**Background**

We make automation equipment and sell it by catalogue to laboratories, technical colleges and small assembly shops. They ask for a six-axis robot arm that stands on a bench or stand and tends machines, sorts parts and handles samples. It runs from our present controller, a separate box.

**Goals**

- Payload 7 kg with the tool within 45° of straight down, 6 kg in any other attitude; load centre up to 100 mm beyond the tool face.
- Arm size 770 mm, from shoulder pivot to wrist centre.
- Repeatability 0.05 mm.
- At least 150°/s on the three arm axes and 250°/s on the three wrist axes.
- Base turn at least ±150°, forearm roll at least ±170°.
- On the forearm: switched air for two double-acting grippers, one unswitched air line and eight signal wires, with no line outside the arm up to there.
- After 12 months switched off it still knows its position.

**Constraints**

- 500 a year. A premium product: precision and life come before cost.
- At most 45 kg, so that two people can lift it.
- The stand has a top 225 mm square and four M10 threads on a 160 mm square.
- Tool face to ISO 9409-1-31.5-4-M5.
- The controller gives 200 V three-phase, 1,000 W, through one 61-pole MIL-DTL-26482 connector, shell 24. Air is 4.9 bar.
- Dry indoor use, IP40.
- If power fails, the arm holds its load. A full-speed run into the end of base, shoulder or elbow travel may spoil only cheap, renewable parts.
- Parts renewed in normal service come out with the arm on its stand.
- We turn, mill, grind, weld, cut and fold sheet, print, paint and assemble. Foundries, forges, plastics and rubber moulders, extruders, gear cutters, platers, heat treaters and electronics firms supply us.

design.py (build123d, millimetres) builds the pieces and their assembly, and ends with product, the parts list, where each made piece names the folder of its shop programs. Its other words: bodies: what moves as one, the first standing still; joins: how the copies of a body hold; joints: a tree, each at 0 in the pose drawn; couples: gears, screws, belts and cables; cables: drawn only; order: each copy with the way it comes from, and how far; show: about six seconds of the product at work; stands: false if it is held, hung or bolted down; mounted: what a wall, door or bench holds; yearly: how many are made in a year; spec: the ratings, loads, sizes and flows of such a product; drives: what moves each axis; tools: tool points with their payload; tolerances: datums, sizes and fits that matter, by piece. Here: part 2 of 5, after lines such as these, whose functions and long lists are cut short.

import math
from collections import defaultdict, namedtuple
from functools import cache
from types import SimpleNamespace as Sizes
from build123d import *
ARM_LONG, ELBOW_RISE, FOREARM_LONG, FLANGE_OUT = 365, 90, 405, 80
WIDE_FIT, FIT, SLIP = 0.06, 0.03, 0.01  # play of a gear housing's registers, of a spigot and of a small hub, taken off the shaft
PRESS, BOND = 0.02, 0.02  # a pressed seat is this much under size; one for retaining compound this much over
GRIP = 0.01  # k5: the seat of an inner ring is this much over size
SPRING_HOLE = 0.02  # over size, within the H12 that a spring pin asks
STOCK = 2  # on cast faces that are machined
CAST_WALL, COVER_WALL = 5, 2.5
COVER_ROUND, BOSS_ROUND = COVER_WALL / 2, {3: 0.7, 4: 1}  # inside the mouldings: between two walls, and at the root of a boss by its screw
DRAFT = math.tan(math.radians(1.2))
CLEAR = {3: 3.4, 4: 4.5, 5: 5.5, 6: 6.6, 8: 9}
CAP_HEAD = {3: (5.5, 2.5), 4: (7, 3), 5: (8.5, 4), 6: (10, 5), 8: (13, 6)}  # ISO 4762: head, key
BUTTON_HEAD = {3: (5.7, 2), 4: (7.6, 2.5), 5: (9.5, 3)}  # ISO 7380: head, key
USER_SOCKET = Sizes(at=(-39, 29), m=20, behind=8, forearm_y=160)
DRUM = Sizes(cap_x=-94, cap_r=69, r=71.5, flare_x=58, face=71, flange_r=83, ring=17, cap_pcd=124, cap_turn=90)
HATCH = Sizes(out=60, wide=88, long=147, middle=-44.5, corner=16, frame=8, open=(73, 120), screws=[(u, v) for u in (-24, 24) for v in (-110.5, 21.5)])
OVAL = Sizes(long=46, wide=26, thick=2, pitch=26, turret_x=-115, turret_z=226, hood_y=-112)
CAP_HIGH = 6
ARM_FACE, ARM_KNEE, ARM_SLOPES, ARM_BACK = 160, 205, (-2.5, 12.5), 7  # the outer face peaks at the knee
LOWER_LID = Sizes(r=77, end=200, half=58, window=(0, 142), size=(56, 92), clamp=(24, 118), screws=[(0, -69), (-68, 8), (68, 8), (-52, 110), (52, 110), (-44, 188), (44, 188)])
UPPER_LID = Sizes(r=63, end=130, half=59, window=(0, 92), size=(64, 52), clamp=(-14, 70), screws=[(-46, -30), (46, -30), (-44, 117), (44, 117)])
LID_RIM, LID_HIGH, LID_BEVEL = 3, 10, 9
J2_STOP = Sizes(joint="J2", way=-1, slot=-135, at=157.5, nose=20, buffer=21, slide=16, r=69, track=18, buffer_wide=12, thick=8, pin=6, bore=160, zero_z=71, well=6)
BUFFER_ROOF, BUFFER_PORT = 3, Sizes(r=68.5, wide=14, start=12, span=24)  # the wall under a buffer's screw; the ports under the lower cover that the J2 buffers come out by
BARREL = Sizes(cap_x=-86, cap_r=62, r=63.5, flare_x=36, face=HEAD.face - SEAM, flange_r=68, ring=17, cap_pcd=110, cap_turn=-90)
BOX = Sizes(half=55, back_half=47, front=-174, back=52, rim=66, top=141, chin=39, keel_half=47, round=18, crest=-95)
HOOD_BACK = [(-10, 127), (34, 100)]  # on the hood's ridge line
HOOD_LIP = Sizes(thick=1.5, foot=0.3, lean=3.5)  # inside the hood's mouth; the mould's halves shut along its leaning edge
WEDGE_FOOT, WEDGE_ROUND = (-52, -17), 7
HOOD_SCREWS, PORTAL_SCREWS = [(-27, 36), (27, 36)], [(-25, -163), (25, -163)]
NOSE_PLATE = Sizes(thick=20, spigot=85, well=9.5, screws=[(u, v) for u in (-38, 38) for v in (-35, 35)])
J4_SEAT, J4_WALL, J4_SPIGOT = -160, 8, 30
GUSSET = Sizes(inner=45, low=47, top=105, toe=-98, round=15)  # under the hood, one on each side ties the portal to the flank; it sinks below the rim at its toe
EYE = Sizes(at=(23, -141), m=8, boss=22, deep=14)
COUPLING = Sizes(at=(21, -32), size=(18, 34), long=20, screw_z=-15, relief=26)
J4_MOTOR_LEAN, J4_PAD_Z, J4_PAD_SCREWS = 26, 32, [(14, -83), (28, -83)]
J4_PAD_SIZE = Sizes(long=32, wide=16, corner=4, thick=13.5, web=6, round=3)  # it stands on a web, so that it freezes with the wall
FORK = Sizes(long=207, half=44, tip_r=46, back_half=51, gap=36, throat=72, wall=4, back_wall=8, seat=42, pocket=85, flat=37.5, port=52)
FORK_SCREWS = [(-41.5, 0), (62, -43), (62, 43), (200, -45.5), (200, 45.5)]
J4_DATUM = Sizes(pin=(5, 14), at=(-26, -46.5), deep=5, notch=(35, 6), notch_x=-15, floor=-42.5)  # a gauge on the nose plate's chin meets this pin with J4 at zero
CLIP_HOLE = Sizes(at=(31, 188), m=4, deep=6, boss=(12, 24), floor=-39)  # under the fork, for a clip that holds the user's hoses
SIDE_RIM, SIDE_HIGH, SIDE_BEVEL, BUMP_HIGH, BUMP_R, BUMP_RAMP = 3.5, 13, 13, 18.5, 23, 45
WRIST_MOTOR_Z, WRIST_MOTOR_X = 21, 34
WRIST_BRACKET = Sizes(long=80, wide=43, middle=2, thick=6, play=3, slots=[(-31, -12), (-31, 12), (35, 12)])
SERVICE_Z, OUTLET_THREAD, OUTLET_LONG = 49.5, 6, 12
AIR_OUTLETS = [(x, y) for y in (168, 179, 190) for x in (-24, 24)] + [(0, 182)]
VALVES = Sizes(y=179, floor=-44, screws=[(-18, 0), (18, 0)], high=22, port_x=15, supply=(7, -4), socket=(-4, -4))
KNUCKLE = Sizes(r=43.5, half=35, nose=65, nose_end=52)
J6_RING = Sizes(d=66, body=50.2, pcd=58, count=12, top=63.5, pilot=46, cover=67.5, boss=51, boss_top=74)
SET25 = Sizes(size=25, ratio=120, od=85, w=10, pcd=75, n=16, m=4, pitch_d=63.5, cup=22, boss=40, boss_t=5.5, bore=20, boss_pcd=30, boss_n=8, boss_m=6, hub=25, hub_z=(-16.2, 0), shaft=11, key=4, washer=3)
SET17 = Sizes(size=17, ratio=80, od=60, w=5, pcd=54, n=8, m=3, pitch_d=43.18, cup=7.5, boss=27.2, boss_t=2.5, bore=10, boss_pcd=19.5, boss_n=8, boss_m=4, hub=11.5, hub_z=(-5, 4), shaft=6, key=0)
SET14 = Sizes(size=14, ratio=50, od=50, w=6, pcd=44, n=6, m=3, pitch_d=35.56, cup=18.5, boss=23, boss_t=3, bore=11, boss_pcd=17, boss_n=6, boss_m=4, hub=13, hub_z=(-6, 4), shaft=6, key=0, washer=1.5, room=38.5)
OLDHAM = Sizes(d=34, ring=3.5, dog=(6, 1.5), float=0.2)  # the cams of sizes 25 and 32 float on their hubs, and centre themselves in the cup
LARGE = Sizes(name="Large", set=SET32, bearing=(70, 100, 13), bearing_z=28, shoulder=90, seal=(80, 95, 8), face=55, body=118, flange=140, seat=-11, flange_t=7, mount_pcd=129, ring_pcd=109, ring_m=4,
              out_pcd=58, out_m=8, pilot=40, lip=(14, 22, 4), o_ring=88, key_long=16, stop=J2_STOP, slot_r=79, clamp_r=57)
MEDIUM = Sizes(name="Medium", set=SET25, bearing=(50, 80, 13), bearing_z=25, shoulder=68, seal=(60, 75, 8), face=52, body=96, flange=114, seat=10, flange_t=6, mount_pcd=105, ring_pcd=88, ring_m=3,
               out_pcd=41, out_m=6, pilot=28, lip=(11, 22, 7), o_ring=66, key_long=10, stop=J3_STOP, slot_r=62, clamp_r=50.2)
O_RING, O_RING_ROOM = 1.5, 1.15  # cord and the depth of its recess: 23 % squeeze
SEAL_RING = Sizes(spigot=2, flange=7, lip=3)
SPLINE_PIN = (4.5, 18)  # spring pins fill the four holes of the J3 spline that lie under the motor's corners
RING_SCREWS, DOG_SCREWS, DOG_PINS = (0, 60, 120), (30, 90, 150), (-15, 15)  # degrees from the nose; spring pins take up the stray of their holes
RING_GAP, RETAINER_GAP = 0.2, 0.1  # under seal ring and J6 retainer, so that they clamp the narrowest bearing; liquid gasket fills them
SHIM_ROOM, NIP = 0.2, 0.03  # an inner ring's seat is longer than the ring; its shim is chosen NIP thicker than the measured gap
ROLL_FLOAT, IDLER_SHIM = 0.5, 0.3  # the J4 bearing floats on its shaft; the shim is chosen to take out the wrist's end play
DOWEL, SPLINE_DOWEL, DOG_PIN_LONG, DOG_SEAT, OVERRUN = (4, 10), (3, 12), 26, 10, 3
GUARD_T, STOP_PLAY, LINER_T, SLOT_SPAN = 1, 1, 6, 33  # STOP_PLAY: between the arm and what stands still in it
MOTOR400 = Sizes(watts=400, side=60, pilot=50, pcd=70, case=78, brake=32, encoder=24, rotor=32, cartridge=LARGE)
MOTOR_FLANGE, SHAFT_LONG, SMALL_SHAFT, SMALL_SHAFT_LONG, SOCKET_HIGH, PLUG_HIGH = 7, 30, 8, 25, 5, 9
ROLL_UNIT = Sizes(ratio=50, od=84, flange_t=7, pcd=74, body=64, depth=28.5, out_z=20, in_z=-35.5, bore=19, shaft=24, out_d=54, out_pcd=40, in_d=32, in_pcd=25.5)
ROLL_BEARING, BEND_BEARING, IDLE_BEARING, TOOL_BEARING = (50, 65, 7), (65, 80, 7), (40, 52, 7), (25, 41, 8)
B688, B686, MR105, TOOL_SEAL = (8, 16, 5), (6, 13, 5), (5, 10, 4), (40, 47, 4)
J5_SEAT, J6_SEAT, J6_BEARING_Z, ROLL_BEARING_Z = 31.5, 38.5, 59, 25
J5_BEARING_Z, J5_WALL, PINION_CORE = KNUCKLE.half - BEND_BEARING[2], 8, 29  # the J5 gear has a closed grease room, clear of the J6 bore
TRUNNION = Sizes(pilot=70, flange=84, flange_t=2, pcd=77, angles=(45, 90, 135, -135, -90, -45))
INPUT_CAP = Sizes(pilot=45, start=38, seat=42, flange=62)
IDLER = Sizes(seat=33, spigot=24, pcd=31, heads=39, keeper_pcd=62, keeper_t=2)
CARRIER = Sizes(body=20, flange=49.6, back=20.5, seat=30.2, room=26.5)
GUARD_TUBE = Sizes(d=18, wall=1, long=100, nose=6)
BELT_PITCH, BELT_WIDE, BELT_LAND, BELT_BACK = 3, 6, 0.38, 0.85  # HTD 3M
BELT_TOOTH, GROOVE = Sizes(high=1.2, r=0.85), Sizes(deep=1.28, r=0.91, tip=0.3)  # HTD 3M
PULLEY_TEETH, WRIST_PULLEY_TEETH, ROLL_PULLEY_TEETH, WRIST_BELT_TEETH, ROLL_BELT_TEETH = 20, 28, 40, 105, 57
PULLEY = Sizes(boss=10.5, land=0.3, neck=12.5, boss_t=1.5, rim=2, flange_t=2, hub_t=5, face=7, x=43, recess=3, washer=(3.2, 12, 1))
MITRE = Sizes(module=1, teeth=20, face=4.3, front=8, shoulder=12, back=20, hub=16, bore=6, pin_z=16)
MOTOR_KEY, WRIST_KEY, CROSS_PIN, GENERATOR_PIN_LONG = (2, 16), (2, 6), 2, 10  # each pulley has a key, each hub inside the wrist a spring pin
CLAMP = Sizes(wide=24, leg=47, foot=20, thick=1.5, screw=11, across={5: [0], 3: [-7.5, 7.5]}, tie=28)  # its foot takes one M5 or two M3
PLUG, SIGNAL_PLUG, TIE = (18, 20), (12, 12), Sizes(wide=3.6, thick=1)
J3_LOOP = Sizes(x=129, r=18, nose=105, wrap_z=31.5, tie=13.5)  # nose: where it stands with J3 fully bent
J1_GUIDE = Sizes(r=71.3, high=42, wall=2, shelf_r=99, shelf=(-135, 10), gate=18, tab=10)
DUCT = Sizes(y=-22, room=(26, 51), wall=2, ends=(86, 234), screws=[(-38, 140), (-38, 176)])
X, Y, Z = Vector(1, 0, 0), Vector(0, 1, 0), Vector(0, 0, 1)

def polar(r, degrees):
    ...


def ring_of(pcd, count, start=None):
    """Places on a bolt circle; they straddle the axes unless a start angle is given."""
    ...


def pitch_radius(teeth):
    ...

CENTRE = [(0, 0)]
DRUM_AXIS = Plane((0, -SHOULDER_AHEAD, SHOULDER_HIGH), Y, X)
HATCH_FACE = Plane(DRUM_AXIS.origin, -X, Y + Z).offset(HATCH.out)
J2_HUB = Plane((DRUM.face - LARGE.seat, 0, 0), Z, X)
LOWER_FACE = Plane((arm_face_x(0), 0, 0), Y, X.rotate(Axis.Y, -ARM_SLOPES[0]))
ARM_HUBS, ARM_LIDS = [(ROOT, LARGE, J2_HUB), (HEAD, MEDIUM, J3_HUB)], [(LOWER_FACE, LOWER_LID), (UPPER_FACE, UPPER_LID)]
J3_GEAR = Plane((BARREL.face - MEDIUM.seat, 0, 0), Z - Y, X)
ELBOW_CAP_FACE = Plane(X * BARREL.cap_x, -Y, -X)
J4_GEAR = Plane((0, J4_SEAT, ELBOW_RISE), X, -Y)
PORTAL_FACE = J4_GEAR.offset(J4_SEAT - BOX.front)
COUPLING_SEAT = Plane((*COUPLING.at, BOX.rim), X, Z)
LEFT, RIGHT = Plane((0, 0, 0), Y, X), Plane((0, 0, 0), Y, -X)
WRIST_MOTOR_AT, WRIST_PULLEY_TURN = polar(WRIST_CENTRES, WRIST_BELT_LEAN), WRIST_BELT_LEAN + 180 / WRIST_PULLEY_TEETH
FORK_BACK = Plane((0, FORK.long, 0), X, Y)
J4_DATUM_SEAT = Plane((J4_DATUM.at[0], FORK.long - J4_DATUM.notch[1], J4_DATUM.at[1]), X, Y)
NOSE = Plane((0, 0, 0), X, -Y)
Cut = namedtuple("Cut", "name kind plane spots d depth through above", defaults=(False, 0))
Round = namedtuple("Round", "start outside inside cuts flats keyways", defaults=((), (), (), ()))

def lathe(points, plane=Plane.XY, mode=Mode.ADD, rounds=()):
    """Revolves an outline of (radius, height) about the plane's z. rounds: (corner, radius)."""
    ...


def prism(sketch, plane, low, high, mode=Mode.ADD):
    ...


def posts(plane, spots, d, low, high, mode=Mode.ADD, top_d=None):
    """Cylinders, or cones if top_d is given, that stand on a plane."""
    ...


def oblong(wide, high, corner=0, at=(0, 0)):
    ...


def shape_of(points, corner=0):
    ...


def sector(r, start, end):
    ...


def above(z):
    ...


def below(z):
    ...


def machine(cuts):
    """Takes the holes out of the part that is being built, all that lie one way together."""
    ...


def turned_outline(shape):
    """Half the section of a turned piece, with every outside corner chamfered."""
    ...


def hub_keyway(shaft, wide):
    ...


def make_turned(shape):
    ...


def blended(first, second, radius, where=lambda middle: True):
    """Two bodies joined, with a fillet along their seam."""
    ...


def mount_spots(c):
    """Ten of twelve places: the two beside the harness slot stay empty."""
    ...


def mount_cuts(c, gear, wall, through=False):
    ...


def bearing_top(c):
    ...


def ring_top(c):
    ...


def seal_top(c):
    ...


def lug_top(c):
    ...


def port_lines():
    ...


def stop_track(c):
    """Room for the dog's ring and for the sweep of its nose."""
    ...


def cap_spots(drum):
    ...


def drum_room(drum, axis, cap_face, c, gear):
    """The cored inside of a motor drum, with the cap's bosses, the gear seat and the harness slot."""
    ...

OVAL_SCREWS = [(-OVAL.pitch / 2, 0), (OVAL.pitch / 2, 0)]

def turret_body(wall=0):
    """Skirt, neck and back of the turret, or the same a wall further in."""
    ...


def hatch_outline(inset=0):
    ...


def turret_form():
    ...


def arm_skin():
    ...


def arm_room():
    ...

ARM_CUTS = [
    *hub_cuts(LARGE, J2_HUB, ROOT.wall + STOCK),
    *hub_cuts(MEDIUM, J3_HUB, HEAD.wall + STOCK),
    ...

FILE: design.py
def make_upper_arm():
    tracks, lines = [stop_track(c) for _, c, _ in ARM_HUBS], port_lines()
    with BuildSketch() as ports:
        for line in lines:
            SlotArc(line, BUFFER_PORT.wide)
    with BuildPart() as arm:
        add(arm_skin())
        add(arm_room(), mode=Mode.SUBTRACT)
        for (hub, c, plane), track in zip(ARM_HUBS, tracks):
            posts(plane, CENTRE, 2 * hub.r + 2, -30, hub.face - plane.origin.X, Mode.SUBTRACT)
            posts(plane, CENTRE, hub.boss + 2, c.face - 5, c.face, Mode.SUBTRACT)
            prism(track, plane.offset(lug_top(c)), -STOCK - 1, c.stop.thick, Mode.SUBTRACT)
        for face, lid in ARM_LIDS:
            prism(oblong(200, 400, 0, (0, lid.end + 1 - 200)), face, 0, 10, Mode.SUBTRACT)
        prism(ports.sketch, J2_HUB.offset(lug_top(LARGE) + J2_STOP.thick), -0.5, 12, Mode.SUBTRACT)
        machine(ARM_CUTS)
    return arm.part


# ================================================================ elbow
def box_plan(inset):
    half, back, front = BOX.half - inset, BOX.back_half - inset, BOX.front - 30
    with BuildSketch() as plan:
        with BuildLine():
            Polyline((-half, BOX.crest), (-half, front), (half, front), (half, BOX.crest))
            for s in (-1, 1):
                TangentArc((s * half, BOX.crest), (s * back, BOX.back + 10), tangent=(0, 1))
            Line((-back, BOX.back + 10), (back, BOX.back + 10))
        make_face()
    return plan.sketch


@cache
def hood_form(wall=0):
    """The elbow's box above its rim, or the same a wall further in."""
    low, high = BOX.rim - 12, BOX.top + 5
    with BuildSketch() as side:
        with BuildLine():
            ridge = [(BOX.crest, BOX.top), *HOOD_BACK, (BOX.back, BOX.rim), (BOX.back + 3, low - 2)]
            line = Spline(*ridge, tangents=((1, 0), (0.15, -1)), mode=Mode.PRIVATE)
            inward = [line @ (k / 12) + (line % (k / 12)).cross(Z) * wall for k in range(13)]
            Spline(*inward, tangents=(line % 0, line % 1))
            Polyline(inward[-1], (BOX.front - 25, inward[-1].Y), (BOX.front - 25, BOX.top - wall), inward[0])
        make_face()
    with BuildPart() as form:
        loft([Plane.XY.offset(z) * box_plan(wall + (z - BOX.rim) * DRAFT) for z in (low, high)], ruled=True)
        prism(side.sketch, Plane.YZ, -80, 80, Mode.INTERSECT)
        fillet([e for e in form.edges() if abs(e.center().X) > 30 and e.bounding_box().max.Z > BOX.top - 10 and e.bounding_box().size.Y > 20], BOX.round - wall)
    return form.part


def tray(wall=0):
    """The elbow's box below its rim, with the wedge that runs down to the drum."""
    with BuildPart() as part:
        extrude(section(hood_form(wall), Plane.XY.offset(BOX.rim), mode=Mode.PRIVATE), 100, both=True)
        top, chin, keel = BOX.rim + (14 if wall else STOCK), BOX.chin + wall, BOX.keel_half - wall
        front = J4_SEAT + J4_WALL if wall else BOX.front - STOCK
        side = [(BOX.front - 10, chin), (BOX.front + 10 + wall / 4, chin), (WEDGE_FOOT[0], WEDGE_FOOT[1] + 1.12 * wall), (20, WEDGE_FOOT[1] + wall), (BOX.back + 14 - wall, top)]
        loft([Plane.YZ.offset(x) * shape_of([(y, z + rise) for y, z in side] + [(BOX.back + 14, top + 9), (BOX.front - 10, top + 9)]) for x, rise in ((-60, 2), (0, 0), (60, 2))], ruled=True, mode=Mode.INTERSECT)
        flank = [(keel, -40), (keel, chin + 3 - wall / 2), (keel + 12, chin + 21 - wall / 2), (keel + 12, top)]
        prism(shape_of(flank + [(-x, z) for x, z in flank[::-1]]), Plane.XZ, -100, -front, Mode.INTERSECT)
        fillet([e for e in part.edges() if e.bounding_box().size.Y > 80 and e.bounding_box().size.Z > 40], WEDGE_ROUND - wall)
    return part.part


def portal_outline(inset, lean=DRAFT):
    """The box's section about J4."""
    half, top, rim, chin = BOX.half - inset, BOX.top - ELBOW_RISE - inset, BOX.rim - ELBOW_RISE, BOX.chin - ELBOW_RISE + inset
    side = [(BOX.keel_half - 2 - inset / 2, chin), (half, chin + 15 - inset / 2), (half, rim), (half - (top - rim) * lean, top)]
    with BuildSketch() as outline:
        Polygon(*side, *[(-u, v) for u, v in side[::-1]], align=None)
        fillet(outline.vertices().group_by(Axis.Y)[-1], BOX.round - inset)
        fillet([v for v in outline.vertices() if v.Y < rim - 1], 4)
    return outline.sketch


PORTAL_INSET, HOOD_SEAT, MOUTH_LEAN = COVER_WALL + 1.2, BOX.top - 5, math.tan(math.radians(HOOD_LIP.lean))
J4_PAD = tuple((a + b) / 2 for a, b in zip(*J4_PAD_SCREWS))


@cache
def portal_gussets():
    g, back = GUSSET, J4_SEAT + J4_WALL
    end = back + (g.toe - back) * (g.top - g.low) / (g.top - BOX.rim)
    with BuildSketch() as side:
        Polygon((J4_SEAT, g.low), (end, g.low), (back, g.top), (back, g.top + g.round), (J4_SEAT, g.top + g.round), align=None)
        fillet(side.vertices().sort_by_distance((back, g.top, 0))[0], g.round)
    with BuildPart() as gussets:
        prism(portal_outline(PORTAL_INSET, MOUTH_LEAN), J4_GEAR, J4_SEAT - end, 0)
        prism(side.sketch, Plane.YZ, -BOX.half, BOX.half, Mode.INTERSECT)
        prism(oblong(2 * g.inner, 400), Plane.XY, 0, BOX.top, Mode.SUBTRACT)
    return gussets.part


@cache
def elbow_skin():
    face = BARREL.face + STOCK
    with BuildPart() as drum:
        lathe([(0, BARREL.cap_x - STOCK), (BARREL.cap_r, BARREL.cap_x - STOCK), (BARREL.r + 0.7, BARREL.flare_x), (BARREL.flange_r, BARREL.face - 9), (BARREL.flange_r, face), (0, face)],
              Plane((0, 0, 0), -Z, X), rounds=[(2, 40), (3, 20)])
    with BuildPart() as skin:
        add(blended(drum.part, tray(), 5, lambda middle: middle.X < -40))
        prism(portal_outline(PORTAL_INSET, MOUTH_LEAN), PORTAL_FACE, BOX.front - J4_SEAT - J4_WALL, STOCK)
        add(portal_gussets())
        posts(Plane.XY, PORTAL_SCREWS, 12, BOX.top - 10, BOX.top - PORTAL_INSET + 0.5)
        prism(oblong(EYE.boss, EYE.boss + 10, 8, (EYE.at[0], EYE.at[1] - 5)), above(HOOD_SEAT - 1), -EYE.deep, STOCK)
    return skin.part


def j4_pad():
    p, top, y = J4_PAD_SIZE, J4_PAD_Z + STOCK, J4_PAD[1]
    with BuildPart() as pad:
        prism(oblong(p.long, p.wide, p.corner, J4_PAD), Plane.XY, -10, top)
        for side in (-1, 1):
            prism(oblong(p.wide, 40, p.round, (y + side * (p.web + p.wide) / 2, J4_PAD_Z - p.thick - 20)), Plane.YZ, 0, BOX.half, Mode.SUBTRACT)
    return pad.part


@cache
def elbow_room():
    with BuildPart() as room:
        add(tray(CAST_WALL))
        posts(Plane.YZ, CENTRE, 2 * (MEDIUM.slot_r + CAST_WALL), BARREL.face - BARREL.ring + 0.5, 100, Mode.SUBTRACT)
        add(drum_room(BARREL, Plane((0, 0, 0), -Z, X), ELBOW_CAP_FACE, MEDIUM, J3_GEAR))
        for x, y in HOOD_SCREWS:
            prism(oblong(34, 34, 7, (x + math.copysign(10, x), y + 10)), Plane.XY, BOX.rim - 13, BOX.rim + 20, Mode.SUBTRACT)
        prism(oblong(40, 16 + COUPLING.relief, 5, (23, -COUPLING.relief / 2)), COUPLING_SEAT, -9, 20, Mode.SUBTRACT)
        add(j4_pad(), mode=Mode.SUBTRACT)
        add(portal_gussets(), mode=Mode.SUBTRACT)
        lathe([(0, -20), (ROLL_UNIT.body / 2 - STOCK, -20), (ROLL_UNIT.body / 2 - STOCK, STOCK), (NOSE_PLATE.spigot / 2 - STOCK, STOCK), (NOSE_PLATE.spigot / 2 - STOCK, 30), (0, 30)], J4_GEAR)
    return room.part


ELBOW_CUTS = [
    *mount_cuts(MEDIUM, J3_GEAR, BARREL.ring),
    Cut("cap screws", "tap", ELBOW_CAP_FACE, cap_spots(BARREL), 4, 8),
    Cut("nose plate register", "bore", PORTAL_FACE, CENTRE, NOSE_PLATE.spigot, J4_SEAT - BOX.front),
    Cut("J4 reducer bore", "bore", J4_GEAR, CENTRE, ROLL_UNIT.body, J4_WALL, True),
    Cut("J4 reducer screws", "tap", J4_GEAR, ring_of(ROLL_UNIT.pcd, 12), 3, J4_WALL, True),
    Cut("nose plate screws", "tap", PORTAL_FACE, NOSE_PLATE.screws, 5, 11),
    Cut("hood screws", "tap", Plane.XY.offset(BOX.rim), HOOD_SCREWS, 4, 8),
    Cut("hood seats", "spot", Plane.XY.offset(HOOD_SEAT + 2), PORTAL_SCREWS, 15, 2),
    Cut("hood front screws", "tap", Plane.XY.offset(HOOD_SEAT), PORTAL_SCREWS, 4, 7),
    Cut("lifting eye seat", "spot", above(HOOD_SEAT + STOCK), [EYE.at], EYE.boss + 6, STOCK + 1),
    Cut("lifting eye", "tap", above(HOOD_SEAT - 1), [EYE.at], EYE.m, EYE.deep, True),
    Cut("harness clamp screws", "tap", COUPLING_SEAT, [(CLAMP.screw, 0), (CLAMP.screw, -COUPLING.relief)], 5, 9, True),
    Cut("J4 motor bracket screws", "tap", Plane.XY.offset(J4_PAD_Z), J4_PAD_SCREWS, 5, 9),
]


def make_elbow_housing():
    with BuildSketch() as rim:
        Rectangle(160, 400)
        add(oblong(2 * (BOX.half - PORTAL_INSET) + 0.6, 100, 0, (0, GUSSET.toe + 0.3 - 50)), mode=Mode.SUBTRACT)
    with BuildPart() as housing:
        add(elbow_skin())
        add(elbow_room(), mode=Mode.SUBTRACT)
        posts(Plane.YZ, CENTRE, 150, BARREL.face, BARREL.face + 5, Mode.SUBTRACT)
        posts(ELBOW_CAP_FACE, CENTRE, 150, 0, 5, Mode.SUBTRACT)
        prism(oblong(150, 150), PORTAL_FACE, 0, 5, Mode.SUBTRACT)
        prism(rim.sketch, Plane.XY, BOX.rim, BOX.rim + 5, Mode.SUBTRACT)
        prism(oblong(36, 20, 0, J4_PAD), Plane.XY, J4_PAD_Z, J4_PAD_Z + 5, Mode.SUBTRACT)
        machine(ELBOW_CUTS)
    return housing.part


# ================================================================ forearm
def fork_outline(inset=0, back=FORK.long):
    lean = math.atan((FORK.back_half - FORK.tip_r) / FORK.long)
    r = FORK.tip_r - inset
    u, v, high = -r * math.sin(lean), r * math.cos(lean), r / math.cos(lean) + back * math.tan(lean)
    with BuildSketch() as outline:
        with BuildLine():
            ThreePointArc((u, v), (-r, 0), (u, -v))
            Polyline((u, -v), (back, -high), (back, high), (u, v))
        make_face()
    return outline.sketch


def fork_gap(inset=0):
    return oblong(2 * (FORK.gap - inset), 200, FORK.gap - inset - 0.5, (0, FORK.throat - inset - 100))


def trunnion_outline(d, flat, corner):
    with BuildSketch() as outline:
        Circle(d / 2)
        add(oblong(d, 2 * d, 0, (d / 2 - flat, 0)), mode=Mode.INTERSECT)
        fillet(outline.vertices().group_by(Axis.X)[0], corner)
    return outline.sketch


def datum_notch():
    return oblong(J4_DATUM.notch[0], 20, 4.5, (J4_DATUM.notch_x, FORK.long - J4_DATUM.notch[1] + 10))


def bracket_pads(grow=0):
    """The two pads that a wrist motor's bracket slides on."""
    u, v = WRIST_MOTOR_AT
    return [oblong(30 + grow, 56 + grow, 4, (u - 39, v + 9)), oblong(13 + grow, 30 + grow, 4, (u + 35, v + 21))]


@cache
def fork_skin():
    with BuildPart() as skin:
        prism(fork_outline(back=FORK.long + STOCK), LEFT, -FORK.half - STOCK, FORK.half + STOCK)
    return skin.part


@cache
def fork_room():
    inner = FORK.long - FORK.back_wall - STOCK
    with BuildSketch() as bay:
        add(fork_outline(FORK.wall, inner))
        add(oblong(200, 120, 0, (FORK.throat + FORK.wall + 100, 0)), mode=Mode.INTERSECT)
        fillet(bay.vertices(), 4)
        with Locations(*FORK_SCREWS[-2:]):
            Circle(6, mode=Mode.SUBTRACT)
    with BuildPart() as room:
        prism(bay.sketch, LEFT, -FORK.half - 12, FORK.half + 12)
        for side in (LEFT, RIGHT):
            for pad in bracket_pads():
                prism(pad, side, WRIST_MOTOR_X - 8, WRIST_MOTOR_X + STOCK, Mode.SUBTRACT)
        prism(oblong(50, 24, 5, (0, VALVES.y)), Plane.XY, -60, VALVES.floor, Mode.SUBTRACT)
        prism(oblong(30, 30, 12, (0, USER_SOCKET.forearm_y)), Plane.XY, SERVICE_Z - USER_SOCKET.behind, 60, Mode.SUBTRACT)
        prism(oblong(58, 40, 5, (0, VALVES.y + 3)), Plane.XY, SERVICE_Z - OUTLET_THREAD, 60, Mode.SUBTRACT)
        prism(oblong(12, 12, 3), J4_DATUM_SEAT, -9, 0, Mode.SUBTRACT)
        prism(oblong(*CLIP_HOLE.boss, 5, (CLIP_HOLE.at[0], inner - STOCK)), Plane.XY, -60, CLIP_HOLE.floor, Mode.SUBTRACT)
        prism(fork_gap(STOCK), Plane.XY, -60, 60)
        prism(oblong(2 * (FORK.gap - STOCK) - 2, 70, 8), Plane.XZ, -FORK.throat - 0.5, -20)
        posts(Plane.XZ, CENTRE, FORK.port - 2 * STOCK, -FORK.throat - 10, -40)
        posts(LEFT, CENTRE, TRUNNION.pilot - 2 * STOCK, 0, FORK.half + 12)
        posts(RIGHT, CENTRE, IDLE_BEARING[1] - 2 * STOCK, 0, FORK.half + 12)
        posts(FORK_BACK, CENTRE, J4_SPIGOT - 2 * STOCK, -20, 12)
    return room.part


TRUNNION_SPOTS, KEEPER_SPOTS = [polar(TRUNNION.pcd / 2, a) for a in TRUNNION.angles], ring_of(IDLER.keeper_pcd, 4, 0)
BRACKET_SPOTS = [(WRIST_MOTOR_AT[0] + u, WRIST_MOTOR_AT[1] + v) for u, v in WRIST_BRACKET.slots]
VALVE_FACE = Plane((0, VALVES.y, -SERVICE_Z), X, -Z)
FORK_CUTS = [
    Cut("J5 trunnion bore", "bore", LEFT.offset(FORK.seat), CENTRE, TRUNNION.pilot, FORK.seat - FORK.gap + STOCK, True),
    Cut("J5 trunnion screws", "tap", LEFT.offset(FORK.seat), TRUNNION_SPOTS, 3, FORK.seat - FORK.gap, True),
    Cut("idler bearing bore", "bore", RIGHT.offset(FORK.seat), CENTRE, IDLE_BEARING[1] - PRESS, FORK.seat - FORK.gap + STOCK, True),
    Cut("bearing keeper screws", "tap", RIGHT.offset(FORK.seat), KEEPER_SPOTS, 3, FORK.seat - FORK.gap, True),
    *[Cut("cover screws", "tap", side.offset(FORK.half), FORK_SCREWS[1:], 3, 7) for side in (LEFT, RIGHT)],
    *[Cut("cover screw in the tip", "tap", side.offset(FORK.half), FORK_SCREWS[:1], 3, FORK.half - FORK.gap + STOCK, True) for side in (LEFT, RIGHT)],
    *[Cut("motor bracket screws", "tap", side.offset(WRIST_MOTOR_X), BRACKET_SPOTS, 4, 8, True) for side in (LEFT, RIGHT)],
    Cut("J4 shaft pilot", "bore", FORK_BACK, CENTRE, J4_SPIGOT, FORK.back_wall + STOCK, True),
    Cut("J4 screws", "drill", FORK_BACK, ring_of(ROLL_UNIT.out_pcd, 12), CLEAR[3], FORK.back_wall + STOCK, True),
    Cut("J4 datum pin", "ream", J4_DATUM_SEAT, CENTRE, J4_DATUM.pin[0] - PRESS, J4_DATUM.deep),
    Cut("driver port and J4 screw seat", "spot", Plane.XZ.offset(-FORK.throat), CENTRE, FORK.port - STOCK, FORK.long - FORK.back_wall - FORK.throat),
    Cut("user socket seat", "spot", Plane.XY.offset(SERVICE_Z + 2), [(0, USER_SOCKET.forearm_y)], 27, 2),
    Cut("user socket", "tap", Plane.XY.offset(SERVICE_Z), [(0, USER_SOCKET.forearm_y)], USER_SOCKET.m, USER_SOCKET.behind, True),
    Cut("air outlet seats", "spot", Plane.XY.offset(SERVICE_Z + 2), AIR_OUTLETS, 10, 2),
    Cut("air outlets", "tap", Plane.XY.offset(SERVICE_Z), AIR_OUTLETS, 6, OUTLET_THREAD, True),
    Cut("valve screw seats", "spot", VALVE_FACE.offset(2), VALVES.screws, 9, 2),
    Cut("valve screws", "drill", VALVE_FACE, VALVES.screws, CLEAR[4], SERVICE_Z + VALVES.floor, True),
    Cut("hose clip", "tap", below(-FORK.back_half), [(CLIP_HOLE.at[0], -CLIP_HOLE.at[1])], CLIP_HOLE.m, CLIP_HOLE.deep),
]


def bracket_seat():
    return oblong(WRIST_BRACKET.long + 6, WRIST_BRACKET.wide + 3, 5, (WRIST_MOTOR_AT[0] + WRIST_BRACKET.middle, WRIST_MOTOR_AT[1]))


def make_forearm_fork():
    with BuildPart() as fork:
        add(fork_skin())
        add(fork_room(), mode=Mode.SUBTRACT)
        prism(oblong(150, 150), FORK_BACK, 0, 5, Mode.SUBTRACT)
        prism(fork_gap(), Plane.XY, -60, 60, Mode.SUBTRACT)
        prism(datum_notch(), Plane.XY, -60, J4_DATUM.floor, Mode.SUBTRACT)
        for side in (LEFT, RIGHT):
            prism(oblong(500, 150), side, FORK.half, FORK.half + 5, Mode.SUBTRACT)
            prism(trunnion_outline(FORK.pocket, FORK.flat, 8), side, FORK.seat, FORK.half + 1, Mode.SUBTRACT)
            prism(bracket_seat(), side, WRIST_MOTOR_X, FORK.half, Mode.SUBTRACT)
        machine(FORK_CUTS)
    return fork.part


# ================================================================ wrist body
@cache
def wrist_skin():
    with BuildPart() as barrel:
        posts(LEFT, CENTRE, 2 * KNUCKLE.r, -KNUCKLE.half - 10, KNUCKLE.half + 10)
    with BuildPart() as nose:
        posts(NOSE, CENTRE, KNUCKLE.nose, 0, KNUCKLE.nose_end + STOCK)
    with BuildPart() as skin:
        add(blended(barrel.part, nose.part, 4))
        prism(oblong(200, 200), LEFT, -KNUCKLE.half - STOCK, KNUCKLE.half + STOCK, Mode.INTERSECT)
    return skin.part


@cache
def wrist_room():
    with BuildPart() as room:
        prism(trunnion_outline(2 * (KNUCKLE.r - CAST_WALL), 19, 5), LEFT, -22, J5_SEAT - SET17.cup - J5_WALL)
        fillet(room.faces().filter_by(Axis.X).edges(), 3)
        posts(RIGHT, CENTRE, IDLER.spigot - 2 * STOCK, 0, KNUCKLE.half + 12)
        posts(NOSE, CENTRE, PINION_CORE, 0, 40)
        posts(NOSE, CENTRE, SET14.od - 3 * STOCK, CARRIER.room + STOCK, KNUCKLE.nose_end + 12)
        floor, shoulder, bore = J5_SEAT - SET17.cup + STOCK, J5_BEARING_Z + STOCK, BEND_BEARING[1] / 2 - STOCK
        lathe([(0, floor), (19, floor), (20.5, shoulder), (bore, shoulder), (bore, KNUCKLE.half + 12), (0, KNUCKLE.half + 12)], LEFT)
    return room.part


J5_CUP_FACE = LEFT.offset(J5_SEAT - SET17.cup)
WRIST_CUTS = [
    Cut("J5 bearing seat", "bore", LEFT.offset(KNUCKLE.half), CENTRE, BEND_BEARING[1] - PRESS, BEND_BEARING[2]),
    Cut("inner ring relief", "pocket", LEFT.offset(J5_BEARING_Z), CENTRE, 75, 0.3),
    Cut("cup seat", "pocket", LEFT.offset(J5_BEARING_Z), CENTRE, 45, J5_BEARING_Z - J5_CUP_FACE.origin.X),
    Cut("bend shaft clearance", "drill", J5_CUP_FACE, CENTRE, MR105[1] - 1.5, J5_WALL, True),
    Cut("bend shaft bearing", "bore", J5_CUP_FACE, CENTRE, MR105[1] + BOND, SET17.boss_t + MR105[2]),
    Cut("cup screws", "tap", J5_CUP_FACE, ring_of(SET17.boss_pcd, SET17.boss_n), SET17.boss_m, J5_WALL, True),
    Cut("idler seat", "pocket", RIGHT.offset(KNUCKLE.half), CENTRE, 55, KNUCKLE.half - IDLER.seat),
    Cut("idler bore", "bore", RIGHT.offset(IDLER.seat), CENTRE, IDLER.spigot, 11, True),
    Cut("idler screws", "tap", RIGHT.offset(IDLER.seat), ring_of(IDLER.pcd, 4), 3, 11, True),
    Cut("J6 gear bore", "bore", NOSE.offset(KNUCKLE.nose_end), CENTRE, J6_RING.body, KNUCKLE.nose_end - CARRIER.room),
    Cut("J6 ring screws", "tap", NOSE.offset(KNUCKLE.nose_end), ring_of(J6_RING.pcd, J6_RING.count), 3, 6),
]


def make_wrist_body():
    with BuildPart() as body:
        add(wrist_skin())
        add(wrist_room(), mode=Mode.SUBTRACT)
        for plane, at in ((LEFT, KNUCKLE.half), (RIGHT, KNUCKLE.half), (NOSE, KNUCKLE.nose_end)):
            prism(oblong(150, 150), plane, at, at + 5, Mode.SUBTRACT)
        machine(WRIST_CUTS)
    return body.part


# ================================================================ moulded covers
# Each lies on its parting plane, z = 0, and is an outer body less the room under it.
def creases(body):
    """The edges above the parting plane where two faces meet at an angle."""
    normals = defaultdict(list)
    for face in body.faces():
        for edge in face.edges():
            normals[edge].append(face.normal_at(edge @ 0.5))
    return [edge for edge, (a, *b) in normals.items() if b and a.get_angle(b[0]) > 20 and (edge @ 0.5).Z > 0]


def with_wells(body, room, wells, m):
    """Sinks a well for each screw, (x, y, height of its seat), and leaves a boss round it."""
    d, grow = BUTTON_HEAD[m][0] + 0.7, 2 * 80 * DRAFT
    with BuildPart() as outer:
        add(body)
        for x, y, z in wells:
            hole = CLEAR[m] / 2
            lathe([(0, 0), (hole, 0), (hole + 0.05, COVER_WALL), (d / 2, COVER_WALL), ((d + grow) / 2, 80), (0, 80)], Plane((x, y, z)), Mode.SUBTRACT)
    with BuildPart() as inner:
        add(room)
        for x, y, z in wells:
            posts(Plane.XY, [(x, y)], d + 4, z if z else -2, z + 80, Mode.SUBTRACT, d + 4 + grow)
    return outer.part, inner.part


def rounded_inside(outer, room, radius):
    """Rounds the corners that are still sharp under a cover, and fills those that a boss shuts off."""
    with BuildPart() as inner:
        add(room.solids().sort_by(SortBy.VOLUME)[-1])
        fillet(creases(inner.part), radius)
    return outer, inner.part


def on_rim(spots):
    return [(x, y, 0) for x, y in spots]


def bevelled(outline, rim, high, bevel, wall=0):
    """A low lid: an upright rim, a broad bevel and a flat top."""
    slope = math.atan2(high - rim, bevel)
    knee, shoulder = rim - wall * math.tan(math.pi / 4 - slope / 2), bevel + wall * math.tan(slope / 2)
    with BuildPart() as lid:
        loft([Plane.XY.offset(z) * outline(inset, wall + z * DRAFT) for z, inset in ((-1 if wall else 0, wall), (knee, wall + 0.1), (high - wall, shoulder))], ruled=True)
        if wall:
            fillet(creases(lid.part), COVER_ROUND)
    return lid.part


def cap_bodies(drum):
    with BuildPart() as body:
        lathe([(0, 0), (drum.cap_r, 0), (drum.cap_r - 0.2, CAP_HIGH), (0, CAP_HIGH)], rounds=[(2, 2)])
    with BuildPart() as room:
        lathe([(0, -1), (drum.cap_r - COVER_WALL, -1), (drum.cap_r - COVER_WALL - 0.2, CAP_HIGH - COVER_WALL), (0, CAP_HIGH - COVER_WALL)], rounds=[(2, 1)])
    return with_wells(body.part, room.part, on_rim(cap_spots(drum)), 4)


def arm_cover_bodies(lid):
    def outline(inset, _):
        lean = 10 if lid is LOWER_LID else 5
        u, v = polar(lid.r - inset, lean)
        with BuildSketch() as sketch:
            with BuildLine():
                ThreePointArc((-u, v), (0, inset - lid.r), (u, v))
                for s in (-1, 1):
                    TangentArc((s * u, v), (s * (lid.half - inset), lid.end - inset), tangent=(-s * v, u))
                Line((inset - lid.half, lid.end - inset), (lid.half - inset, lid.end - inset))
            make_face()
            fillet(sketch.vertices().group_by(Axis.Y)[-1], 18 - inset)
        return sketch.sketch

    def inside(inset, _):
        with BuildSketch() as sketch:
            add(outline(0, 0))
            offset(amount=-inset)
        return sketch.sketch

    body, room = bevelled(outline, LID_RIM, LID_HIGH, LID_BEVEL), bevelled(inside, LID_RIM, LID_HIGH, LID_BEVEL, COVER_WALL)
    return rounded_inside(*with_wells(body, room, on_rim(lid.screws), 4), BOSS_ROUND[4])


def side_cover_form(wall):
    u, v = WRIST_MOTOR_AT
    with BuildPart() as form:
        add(bevelled(lambda inset, short: fork_outline(inset, FORK.long - short), SIDE_RIM, SIDE_HIGH, SIDE_BEVEL, wall))
        bump = []  # over the motor's pulley
        for z, r, front, back in ((6, BUMP_R - 1.4 * wall - 0.4, u - BUMP_RAMP + 3 * wall, FORK.long - 1 - 1.2 * wall), (BUMP_HIGH - wall, BUMP_R - 7 - 0.5 * wall, u, FORK.long - 8 - 0.5 * wall)):
            with BuildSketch(Plane.XY.offset(z), mode=Mode.PRIVATE) as outline:
                with BuildLine():
                    ThreePointArc((front, v + r), (front - r, v), (front, v - r))
                    Polyline((front, v - r), (back, v - r), (back, v + r), (front, v + r))
                make_face()
                fillet(outline.vertices().group_by(Axis.X)[-1], 6 - wall)
            bump.append(outline.sketch)
        loft(bump, ruled=True)
        if wall:
            fillet(form.faces().sort_by(Axis.Z)[-1].edges(), COVER_ROUND)
        else:
            fillet(form.edges().sort_by_distance((u, v - BUMP_R, SIDE_HIGH))[0], COVER_ROUND)  # the bump's foot
    return form.part


def side_cover_bodies():
    return rounded_inside(*with_wells(side_cover_form(0), side_cover_form(COVER_WALL), on_rim(FORK_SCREWS), 3), BOSS_ROUND[3])


def turret_cover_bodies():
    into_cover = HATCH_FACE.location.inverse()
    with BuildPart() as hollow:
        add(turret_body(COVER_WALL))
        posts(Plane(DRUM_AXIS.origin, -Y, X), CENTRE, 2 * (DRUM.r - COVER_WALL) - 4, -80, 80, top_d=2 * (DRUM.r - COVER_WALL) + 4)
    bodies = []
    for form, wall in ((turret_form(), 0), (hollow.part, COVER_WALL)):
        with BuildPart() as body:
            loft([Plane.XY.offset(z) * hatch_outline(wall + z * DRAFT) for z in (-1 if wall else 0, 40)], ruled=True)
            add(into_cover * form, mode=Mode.INTERSECT)
        bodies.append(body.part)
    return rounded_inside(*with_wells(*bodies, on_rim(HATCH.screws), 4), COVER_ROUND)


def hood_bodies():
    top, front = BOX.top - BOX.rim, BOX.front + 0.4
    bosses = [(u, OVAL.hood_y) for u, _ in OVAL_SCREWS]
    with BuildPart() as body:
        add(Pos(0, 0, -BOX.rim) * hood_form())
        prism(shape_of([(front, 0), (100, 0), (100, 100), (front + 1, 100)]), Plane.YZ, -80, 80, Mode.INTERSECT)
        posts(Plane.XY, bosses, 5, top - 8, top + 1, Mode.SUBTRACT)  # for the heat-set inserts under the oval plate
    with BuildPart() as lips:
        back, half = front + HOOD_LIP.thick, BOX.half - COVER_WALL - HOOD_LIP.foot
        prism(shape_of([(front - 20, 0), (back, 0), (back + 2, 100), (front - 20, 100)]), Plane.YZ, -80, 80)
        prism(shape_of([(s * (half - z * MOUTH_LEAN), z) for s, z in ((1, -1), (1, 101), (-1, 101), (-1, -1))]), Plane.XZ, 0, 300, Mode.SUBTRACT)
    with BuildPart() as room:
        add(Pos(0, 0, -BOX.rim) * hood_form(COVER_WALL))
        add(lips.part, mode=Mode.SUBTRACT)
        prism(shape_of([(front - 12, -1), (100, -1), (100, 100), (front - 4, 100)]), Plane.YZ, -80, 80, Mode.INTERSECT)
        posts(Plane.XY, bosses, 9.5, top - 10, top, Mode.SUBTRACT, 10)
    return with_wells(body.part, room.part, on_rim(HOOD_SCREWS) + [(x, y, HOOD_SEAT - BOX.rim) for x, y in PORTAL_SCREWS], 4)


def make_cover(outer, room):
    with BuildPart() as cover:
        add(outer)
        add(room, mode=Mode.SUBTRACT)
    return cover.part


def make_shoulder_cap():
    return make_cover(*cap_bodies(DRUM))


def make_elbow_cap():
    return make_cover(*cap_bodies(BARREL))


def make_turret_cover():
    return make_cover(*turret_cover_bodies())


def make_lower_arm_cover():
    return make_cover(*arm_cover_bodies(LOWER_LID))


def make_upper_arm_cover():
    return make_cover(*arm_cover_bodies(UPPER_LID))


def make_elbow_hood():
    return make_cover(*hood_bodies())


def make_side_cover():
    return make_cover(*side_cover_bodies())

# ================================================================ harness guides
def harness_guide_bodies():
    """A smooth drum between the J1 loop and the gear's screws, drawn upside down. Its shelf carries the loop's upper leg wherever the nose never comes."""
    g, grow = J1_GUIDE, J1_GUIDE.high * DRAFT
    with BuildSketch() as shelf:
        add(sector(g.shelf_r, *g.shelf))
        fillet([v for v in shelf.vertices() if math.hypot(v.X, v.Y) > g.r], 8)
    with BuildSketch() as floor:
        Circle(g.r - g.wall)
        with PolarLocations(LARGE.body / 2 + 0.5 + g.tab, len(LINER_SCREWS), 180 / len(LINER_SCREWS)):
            RectangleRounded(2 * g.tab, g.tab, 2, mode=Mode.SUBTRACT)
        with Locations(*LINER_SCREWS):
            Circle(CLEAR[3] / 2)
    with BuildPart() as gate:
        loft([above(g.high + z) * sector(g.shelf_r, -span, span) for z, span in ((-g.gate, SLOT_SPAN), (1, SLOT_SPAN + 3))], ruled=True)
    with BuildPart() as body:
        posts(Plane.XY, CENTRE, 2 * (g.r + grow), 0, g.high, top_d=2 * g.r)
        prism(shelf.sketch, Plane.XY, 0, COVER_WALL)
        fillet([e for e in creases(body.part) if (e @ 0.5).Z < g.high / 2 and (e @ 0.5).length < g.r + g.wall], COVER_ROUND)
        add(gate.part, mode=Mode.SUBTRACT)
    with BuildPart() as room:
        posts(Plane.XY, CENTRE, 2 * (g.r + grow - g.wall), -1, g.high - g.wall, top_d=2 * (g.r - g.wall))
        fillet(room.faces().sort_by(Axis.Z)[-1].edges(), g.wall / 2)
        prism(floor.sketch, above(g.high), -2 * g.wall, 0)
        add(gate.part, mode=Mode.SUBTRACT)
    return body.part, room.part


def make_harness_guide():
    return make_cover(*harness_guide_bodies())


def make_harness_duct():
    """Both legs of the J3 loop lie against its walls, so the loop rolls in it and cannot buckle, however the arm leans."""
    (deep, wide), at = DUCT.room, (J3_LOOP.x, DUCT.y)
    with BuildPart() as duct:
        prism(oblong(deep + 2 * DUCT.wall, wide + 2 * DUCT.wall, 3 + DUCT.wall, at), Plane.XY, *DUCT.ends)
        prism(oblong(deep, wide, 3, at), Plane.XY, *DUCT.ends, Mode.SUBTRACT)
        fillet(duct.faces().filter_by(Axis.Z).edges(), 0.45 * DUCT.wall)
        for spot in DUCT.screws:
            root = LOWER_FACE.from_local_coords(spot).X - J3_LOOP.x - (deep + DUCT.wall) / 2
            posts(LOWER_FACE, [spot], 12, -root, -ARM_BACK)
        posts(LOWER_FACE, DUCT.screws, 5, -ARM_BACK - 6.5, 0, Mode.SUBTRACT)  # for heat-set inserts
    return duct.part


# ================================================================ gear cartridges of J1, J2 and J3
def spline_screw_z(c):
    return -c.set.w - 7


def spline_holes(s):
    return ring_of(s.pcd, s.n, 0 if s is SET25 else None)


def spline_screws(s):
    """The holes that the motor's flange and plugs leave free. Class 12.9 in steel: twelve M5 at 8 N m hold 730 N m by friction, eleven M4 at 4.5 N m hold 340."""
    return [(u, v) for u, v in spline_holes(s) if 2 * max(abs(u), abs(v)) > MOTOR400.side + CAP_HEAD[s.m][0] and (u < 0 or abs(v) > PLUG[0] / 2)]


def cup_screw_z(s):
    return s.cup - s.boss_t - s.washer


def cup_spots(s):
    """In a cartridge's hub they lie between the link's screws."""
    return ring_of(s.boss_pcd, s.boss_n, 0 if s.key else None)


def dog_spots(c, *angles):
    """Places on the seal ring's screw circle, by their angles from the dog's nose, and those opposite."""
    return [polar(c.ring_pcd / 2, c.stop.at + a + side) for a in angles for side in (0, 180)]


def dog_pin_z(c):
    return ring_top(c) + GUARD_T + c.stop.thick - RING_GAP - DOG_PIN_LONG


LINER_SCREWS, SPLINE_PINS = ring_of(LARGE.mount_pcd, 3), ring_of(SET25.pcd, 4)


def gear_housing(c):
    s, top, flange_top = c.set, bearing_top(c) + SEAL_RING.spigot - RING_GAP, c.seat + c.flange_t
    return Round(-s.w - 5, [(c.body - WIDE_FIT, c.seat), (c.flange, flange_top), (c.body, top)],
                 [(s.od, 0), (c.o_ring + 2 * O_RING, O_RING_ROOM), (c.o_ring - 0.5, 4), (c.shoulder, c.bearing_z), (c.bearing[1], top)],
                 [Cut("circular spline screws", "tap", below(0), spline_screws(s), s.m, 10.5),
                  Cut("mounting screws", "drill", below(c.seat), mount_spots(c), CLEAR[s.m], c.flange_t, True),
                  Cut("seal ring screws", "tap", above(top), dog_spots(c, *RING_SCREWS, *DOG_SCREWS), c.ring_m, 10),
                  Cut("dog pins", "ream", above(top), dog_spots(c, *DOG_PINS), c.stop.pin + SPRING_HOLE, top - dog_pin_z(c)),
                  Cut("liner screws", "tap", below(c.seat), LINER_SCREWS, 3, c.flange_t, True) if c is LARGE else
                  Cut("spline pins", "ream", below(0), SPLINE_PINS, SPLINE_PIN[0] + SPRING_HOLE, SPLINE_PIN[1] - s.w + 0.5)],
                 [(c.body / 2 + 0.5, c.seat, flange_top)])


def motor_plate(c):
    s, back, lip = c.set, -SHAFT_LONG, 3.5 + c.lip[2] - SHAFT_LONG
    return Round(back, [(c.body - 6, -s.w - 5.5), (s.od - SLIP, -s.w)],
                 [(MOTOR400.pilot, back + 3.5), (c.lip[1], lip), (c.lip[1] - 4, lip + 1.5), (OLDHAM.d + 4, -s.w - O_RING_ROOM), (c.o_ring + 2 * O_RING, -s.w)],
                 [Cut("screw head seats", "spot", below(back), spline_screws(s), CAP_HEAD[s.m][0] + 1, spline_screw_z(c) - back),
                  Cut("circular spline screws", "drill", below(spline_screw_z(c)), spline_screws(s), CLEAR[s.m], 7, True),
                  Cut("motor screws", "tap", below(back), ring_of(MOTOR400.pcd, 4), 4, 10.5),
                  Cut("harness clamp screw", "tap", below(back), [(c.clamp_r - CLAMP.screw, 0)], 5, 8)])


def output_hub(c):
    s, cheek = c.set, c.bearing_z - SHIM_ROOM
    return Round(cup_screw_z(s) + 0.5, [(s.bore - FIT, cheek), (c.bearing[0] + GRIP, bearing_top(c)), (c.seal[0], c.face), (c.pilot - FIT, c.face + 3)], (),
                 [Cut("flexspline screws", "tap", below(cheek), cup_spots(s), s.boss_m, s.boss_m + 5.5),
                  Cut("link screws", "tap", above(c.face), ring_of(c.out_pcd, 8), c.out_m, 2 * c.out_m),
                  Cut("dowel", "ream", above(c.face), [(c.out_pcd / 2, 0)], DOWEL[0] - PRESS, DOWEL[1] - 3)])


def seal_ring(c):
    """Twelve screws shut the split outer ring through it with 40 kN (M4 at 2.7 N m) or 24 kN (M3 at 1.2 N m); its rim then sinks 0.12 or 0.04."""
    low, top = bearing_top(c), seal_top(c)
    return Round(low, [(c.bearing[1] - FIT, low + SEAL_RING.spigot), (c.body, ring_top(c)), (c.bearing[1], top)], [(c.shoulder, low + SEAL_RING.lip), (c.seal[1], top)],
                 [Cut("screws", "drill", above(ring_top(c)), dog_spots(c, *RING_SCREWS, *DOG_SCREWS), CLEAR[c.ring_m], SEAL_RING.flange, True),
                  Cut("dog pins", "ream", above(ring_top(c)), dog_spots(c, *DOG_PINS), c.stop.pin + SPRING_HOLE, SEAL_RING.flange, True)])


def make_large_gear_housing():
    return make_turned(gear_housing(LARGE))


def make_medium_gear_housing():
    return make_turned(gear_housing(MEDIUM))


def make_large_motor_plate():
    return make_turned(motor_plate(LARGE))


def make_medium_motor_plate():
    return make_turned(motor_plate(MEDIUM))


def make_large_output_hub():
    return make_turned(output_hub(LARGE))


def make_medium_output_hub():
    return make_turned(output_hub(MEDIUM))


def make_large_seal_ring():
    return make_turned(seal_ring(LARGE))


def make_medium_seal_ring():
    return make_turned(seal_ring(MEDIUM))


# ================================================================ pulleys, HTD 3M
def pulley_d(teeth):
    return round(2 * (pitch_radius(teeth) - BELT_LAND), 2)


def toothed(teeth):
    with BuildSketch() as outline:
        Circle(pulley_d(teeth) / 2)
        with PolarLocations(pulley_d(teeth) / 2 - GROOVE.deep + GROOVE.r, teeth):
            Circle(GROOVE.r, mode=Mode.SUBTRACT)
        fillet(outline.vertices(), GROOVE.tip)
    return outline.sketch


def pulley_steps(teeth):
    """Its one flange ends at z = 0, where the teeth begin."""
    return [(round(pulley_d(teeth)) + 2 * PULLEY.rim, 0), (pulley_d(teeth), PULLEY.face)]


ROLL_BELT_Z, WRIST_PULLEY_X = ROLL_UNIT.in_z - 0.5 - PULLEY.face / 2, PULLEY.x + PULLEY.boss_t + PULLEY.flange_t
PULLEY_SCREW = Plane((pulley_steps(PULLEY_TEETH)[0][0] / 2, 0, -PULLEY.hub_t / 2), Y, X)
# A set screw on the key holds the motor's pulley. A screw in the shaft's end draws the wrist pulley against its bearing.
# The wrist pulley's neck covers its keyway, and only a low land on the neck touches the inner ring.
SMALL_PULLEY = Round(-PULLEY.hub_t, pulley_steps(PULLEY_TEETH), [(SMALL_SHAFT, PULLEY.face)], [Cut("set screw", "tap", PULLEY_SCREW, CENTRE, 3, PULLEY_SCREW.origin.X - SMALL_SHAFT / 2, True)])
WRIST_PULLEY = Round(PULLEY.x - WRIST_PULLEY_X, [(PULLEY.boss, PULLEY.x + PULLEY.land - WRIST_PULLEY_X), (PULLEY.neck, -PULLEY.flange_t), *pulley_steps(WRIST_PULLEY_TEETH)],
                     [(SMALL_SHAFT, PULLEY.face - PULLEY.recess), (PULLEY.washer[1] + 1, PULLEY.face)])
ROLL_PULLEY = Round(-PULLEY.face - 0.5, [(pulley_d(ROLL_PULLEY_TEETH), -0.5), (round(pulley_d(ROLL_PULLEY_TEETH)) + 2 * PULLEY.rim, 2)], [(ROLL_UNIT.bore + 0.5, 0), (ROLL_UNIT.in_d, 2)],
                    [Cut("screws", "drill", below(-PULLEY.face - 0.5), ring_of(ROLL_UNIT.in_pcd, 6), CLEAR[3], PULLEY.face + 0.5, True)])
PULLEY_FLANGE, ROLL_PULLEY_FLANGE = above(0), below(-0.5)


def make_pulley(shape, teeth, flange, key=None):
    with BuildSketch() as grooves:
        Circle(pulley_d(teeth) / 2 + 1)
        add(toothed(teeth), mode=Mode.SUBTRACT)
    with BuildPart() as pulley:
        add(make_turned(shape))
        prism(grooves.sketch, flange, 0, PULLEY.face, Mode.SUBTRACT)
        if key:
            prism(hub_keyway(SMALL_SHAFT, key[0]), Plane.XY, shape.start, PULLEY.face, Mode.SUBTRACT)
    return pulley.part


def make_small_pulley():
    return make_pulley(SMALL_PULLEY, PULLEY_TEETH, PULLEY_FLANGE, MOTOR_KEY)


def make_wrist_pulley():
    return make_pulley(WRIST_PULLEY, WRIST_PULLEY_TEETH, PULLEY_FLANGE, WRIST_KEY)


def make_roll_pulley():
    return make_pulley(ROLL_PULLEY, ROLL_PULLEY_TEETH, ROLL_PULLEY_FLANGE)


# ================================================================ J4, along J4_GEAR
J4_FORK_Z = FOREARM_LONG - FORK.long + J4_SEAT
J4_END = J4_FORK_Z + FORK.back_wall - 2
TUBE_END = J4_END + GUARD_TUBE.nose
ROLL_SHAFT = Round(ROLL_UNIT.out_z - 0.8, [(ROLL_UNIT.shaft + 5 - FIT, ROLL_UNIT.out_z), (ROLL_UNIT.out_d, ROLL_BEARING_Z - ROLL_FLOAT), (ROLL_BEARING[0], J4_FORK_Z), (J4_SPIGOT - FIT, J4_END)],
                   [(ROLL_UNIT.shaft + 1.5, ROLL_UNIT.out_z + 2), (GUARD_TUBE.d + 0.1, J4_END)],
                   [Cut("screws", "drill", below(ROLL_UNIT.out_z), ring_of(ROLL_UNIT.out_pcd, 12), CLEAR[3], J4_FORK_Z - ROLL_UNIT.out_z, True)])
NOSE_LIP = ROLL_BEARING_Z + ROLL_BEARING[2] + BOX.front - J4_SEAT
NOSE_CUTS = [
    Cut("bearing seat", "bore", below(-3), CENTRE, ROLL_BEARING[1] - PRESS, NOSE_LIP + 3),
    Cut("shaft clearance", "pocket", below(NOSE_LIP), CENTRE, ROLL_BEARING[1] - 5, NOSE_PLATE.thick - NOSE_LIP, True),
    Cut("screw head seats", "spot", above(NOSE_PLATE.thick), NOSE_PLATE.screws, NOSE_PLATE.well, NOSE_PLATE.thick / 2),
    Cut("screws", "drill", above(NOSE_PLATE.thick / 2), NOSE_PLATE.screws, CLEAR[5], NOSE_PLATE.thick / 2, True),
]


def make_roll_shaft():
    return make_turned(ROLL_SHAFT)


def make_guard_tube():
    with BuildPart() as tube:
        posts(Plane.XY, CENTRE, GUARD_TUBE.d, 0, GUARD_TUBE.long)
        posts(Plane.XY, CENTRE, GUARD_TUBE.d - 2 * GUARD_TUBE.wall, 0, GUARD_TUBE.long, Mode.SUBTRACT)
    return tube.part


def make_nose_plate():
    with BuildPart() as plate:
        prism(portal_outline(0), Plane.XY, 0, NOSE_PLATE.thick)
        chamfer(plate.faces().sort_by(Axis.Z)[-1].edges(), 1)
        lathe(turned_outline(Round(-3, [(NOSE_PLATE.spigot - FIT, 1)])))
        machine(NOSE_CUTS)
    return plate.part


# ================================================================ J5, along LEFT and RIGHT
def cross_hole(d, z):
    return Cut("cross pin", "drill", Plane((d / 2, 0, z), Y, X), CENTRE, CROSS_PIN, d, True)


J5_SPLINE_Z, J5_PIN_Z = J5_SEAT + SET17.w, J5_SEAT - SET17.hub_z[1] / 2
J5_INPUT_Z, J5_TAIL_Z = PULLEY.x - B688[2], J5_SEAT - SET17.cup - SET17.boss_t - MR105[2]  # the bend shaft has a bearing on each side of the gear
PULLEY_SEAT = WRIST_PULLEY_X + PULLEY.face - PULLEY.recess
SHAFT_END = PULLEY_SEAT - 0.4
PULLEY_KEYWAY, SHAFT_END_TAP = (PULLEY.x + 0.3 + WRIST_KEY[1] / 2, SMALL_SHAFT, *WRIST_KEY), Cut("end screw", "tap", above(SHAFT_END), CENTRE, 3, 7.5)
INPUT_CAP_SPOTS = ring_of(SET17.pcd, 4, 0)
DRIVE_TRUNNION = Round(J5_SEAT, [(BEND_BEARING[0] - SLIP, KNUCKLE.half), (TRUNNION.pilot - FIT, FORK.seat), (TRUNNION.flange, FORK.seat + TRUNNION.flange_t)],
                       [(SET17.od, J5_SPLINE_Z), (INPUT_CAP.pilot, INPUT_CAP.seat), (INPUT_CAP.flange + 0.5, FORK.seat + TRUNNION.flange_t)],
                       [Cut("circular spline and cap screws", "tap", below(J5_SPLINE_Z), ring_of(SET17.pcd, SET17.n) + INPUT_CAP_SPOTS, 3, INPUT_CAP.seat - J5_SPLINE_Z, True),
                        Cut("screws", "drill", above(FORK.seat + TRUNNION.flange_t), TRUNNION_SPOTS, CLEAR[3], TRUNNION.flange_t, True)],
                       [(TRUNNION.pilot / 2 + 0.5, FORK.seat, FORK.seat + TRUNNION.flange_t)])
BEND_CAP = Round(INPUT_CAP.start, [(INPUT_CAP.pilot - SLIP, INPUT_CAP.seat), (INPUT_CAP.flange, PULLEY.x + 1)], [(B688[1] + BOND, PULLEY.x), (B688[1] - 2.5, PULLEY.x + 1)],
                 [Cut("screws", "drill", above(PULLEY.x + 1), INPUT_CAP_SPOTS, CLEAR[3], PULLEY.x + 1 - INPUT_CAP.seat, True)])
CUP_PILOT = Round(-SET17.boss_t, [(SET17.bore - SLIP, SET17.boss_t)], [(8, SET17.boss_t)])
IDLER_END = MITRE.back + 2
IDLER_TRUNNION = Round(IDLER_END, [(IDLER.spigot - FIT, IDLER.seat), (IDLE_BEARING[0] + 4, KNUCKLE.half - IDLER_SHIM), (IDLE_BEARING[0], FORK.seat), (22, PULLEY.x + 1)],
                       [(B688[1] + BOND, PULLEY.x), (B688[1] - 2.5, PULLEY.x + 1)],
                       [Cut("screw head seats", "spot", above(FORK.seat), ring_of(IDLER.pcd, 4), 6, FORK.seat - IDLER.heads),
                        Cut("screws", "drill", above(IDLER.heads), ring_of(IDLER.pcd, 4), CLEAR[3], IDLER.heads - IDLER.seat, True)])
SPACER = Sizes(start=IDLER_END + B688[2], end=PULLEY.x - B688[2], land=1)  # clamped between the inner rings; its belly centres it until the shaft is in
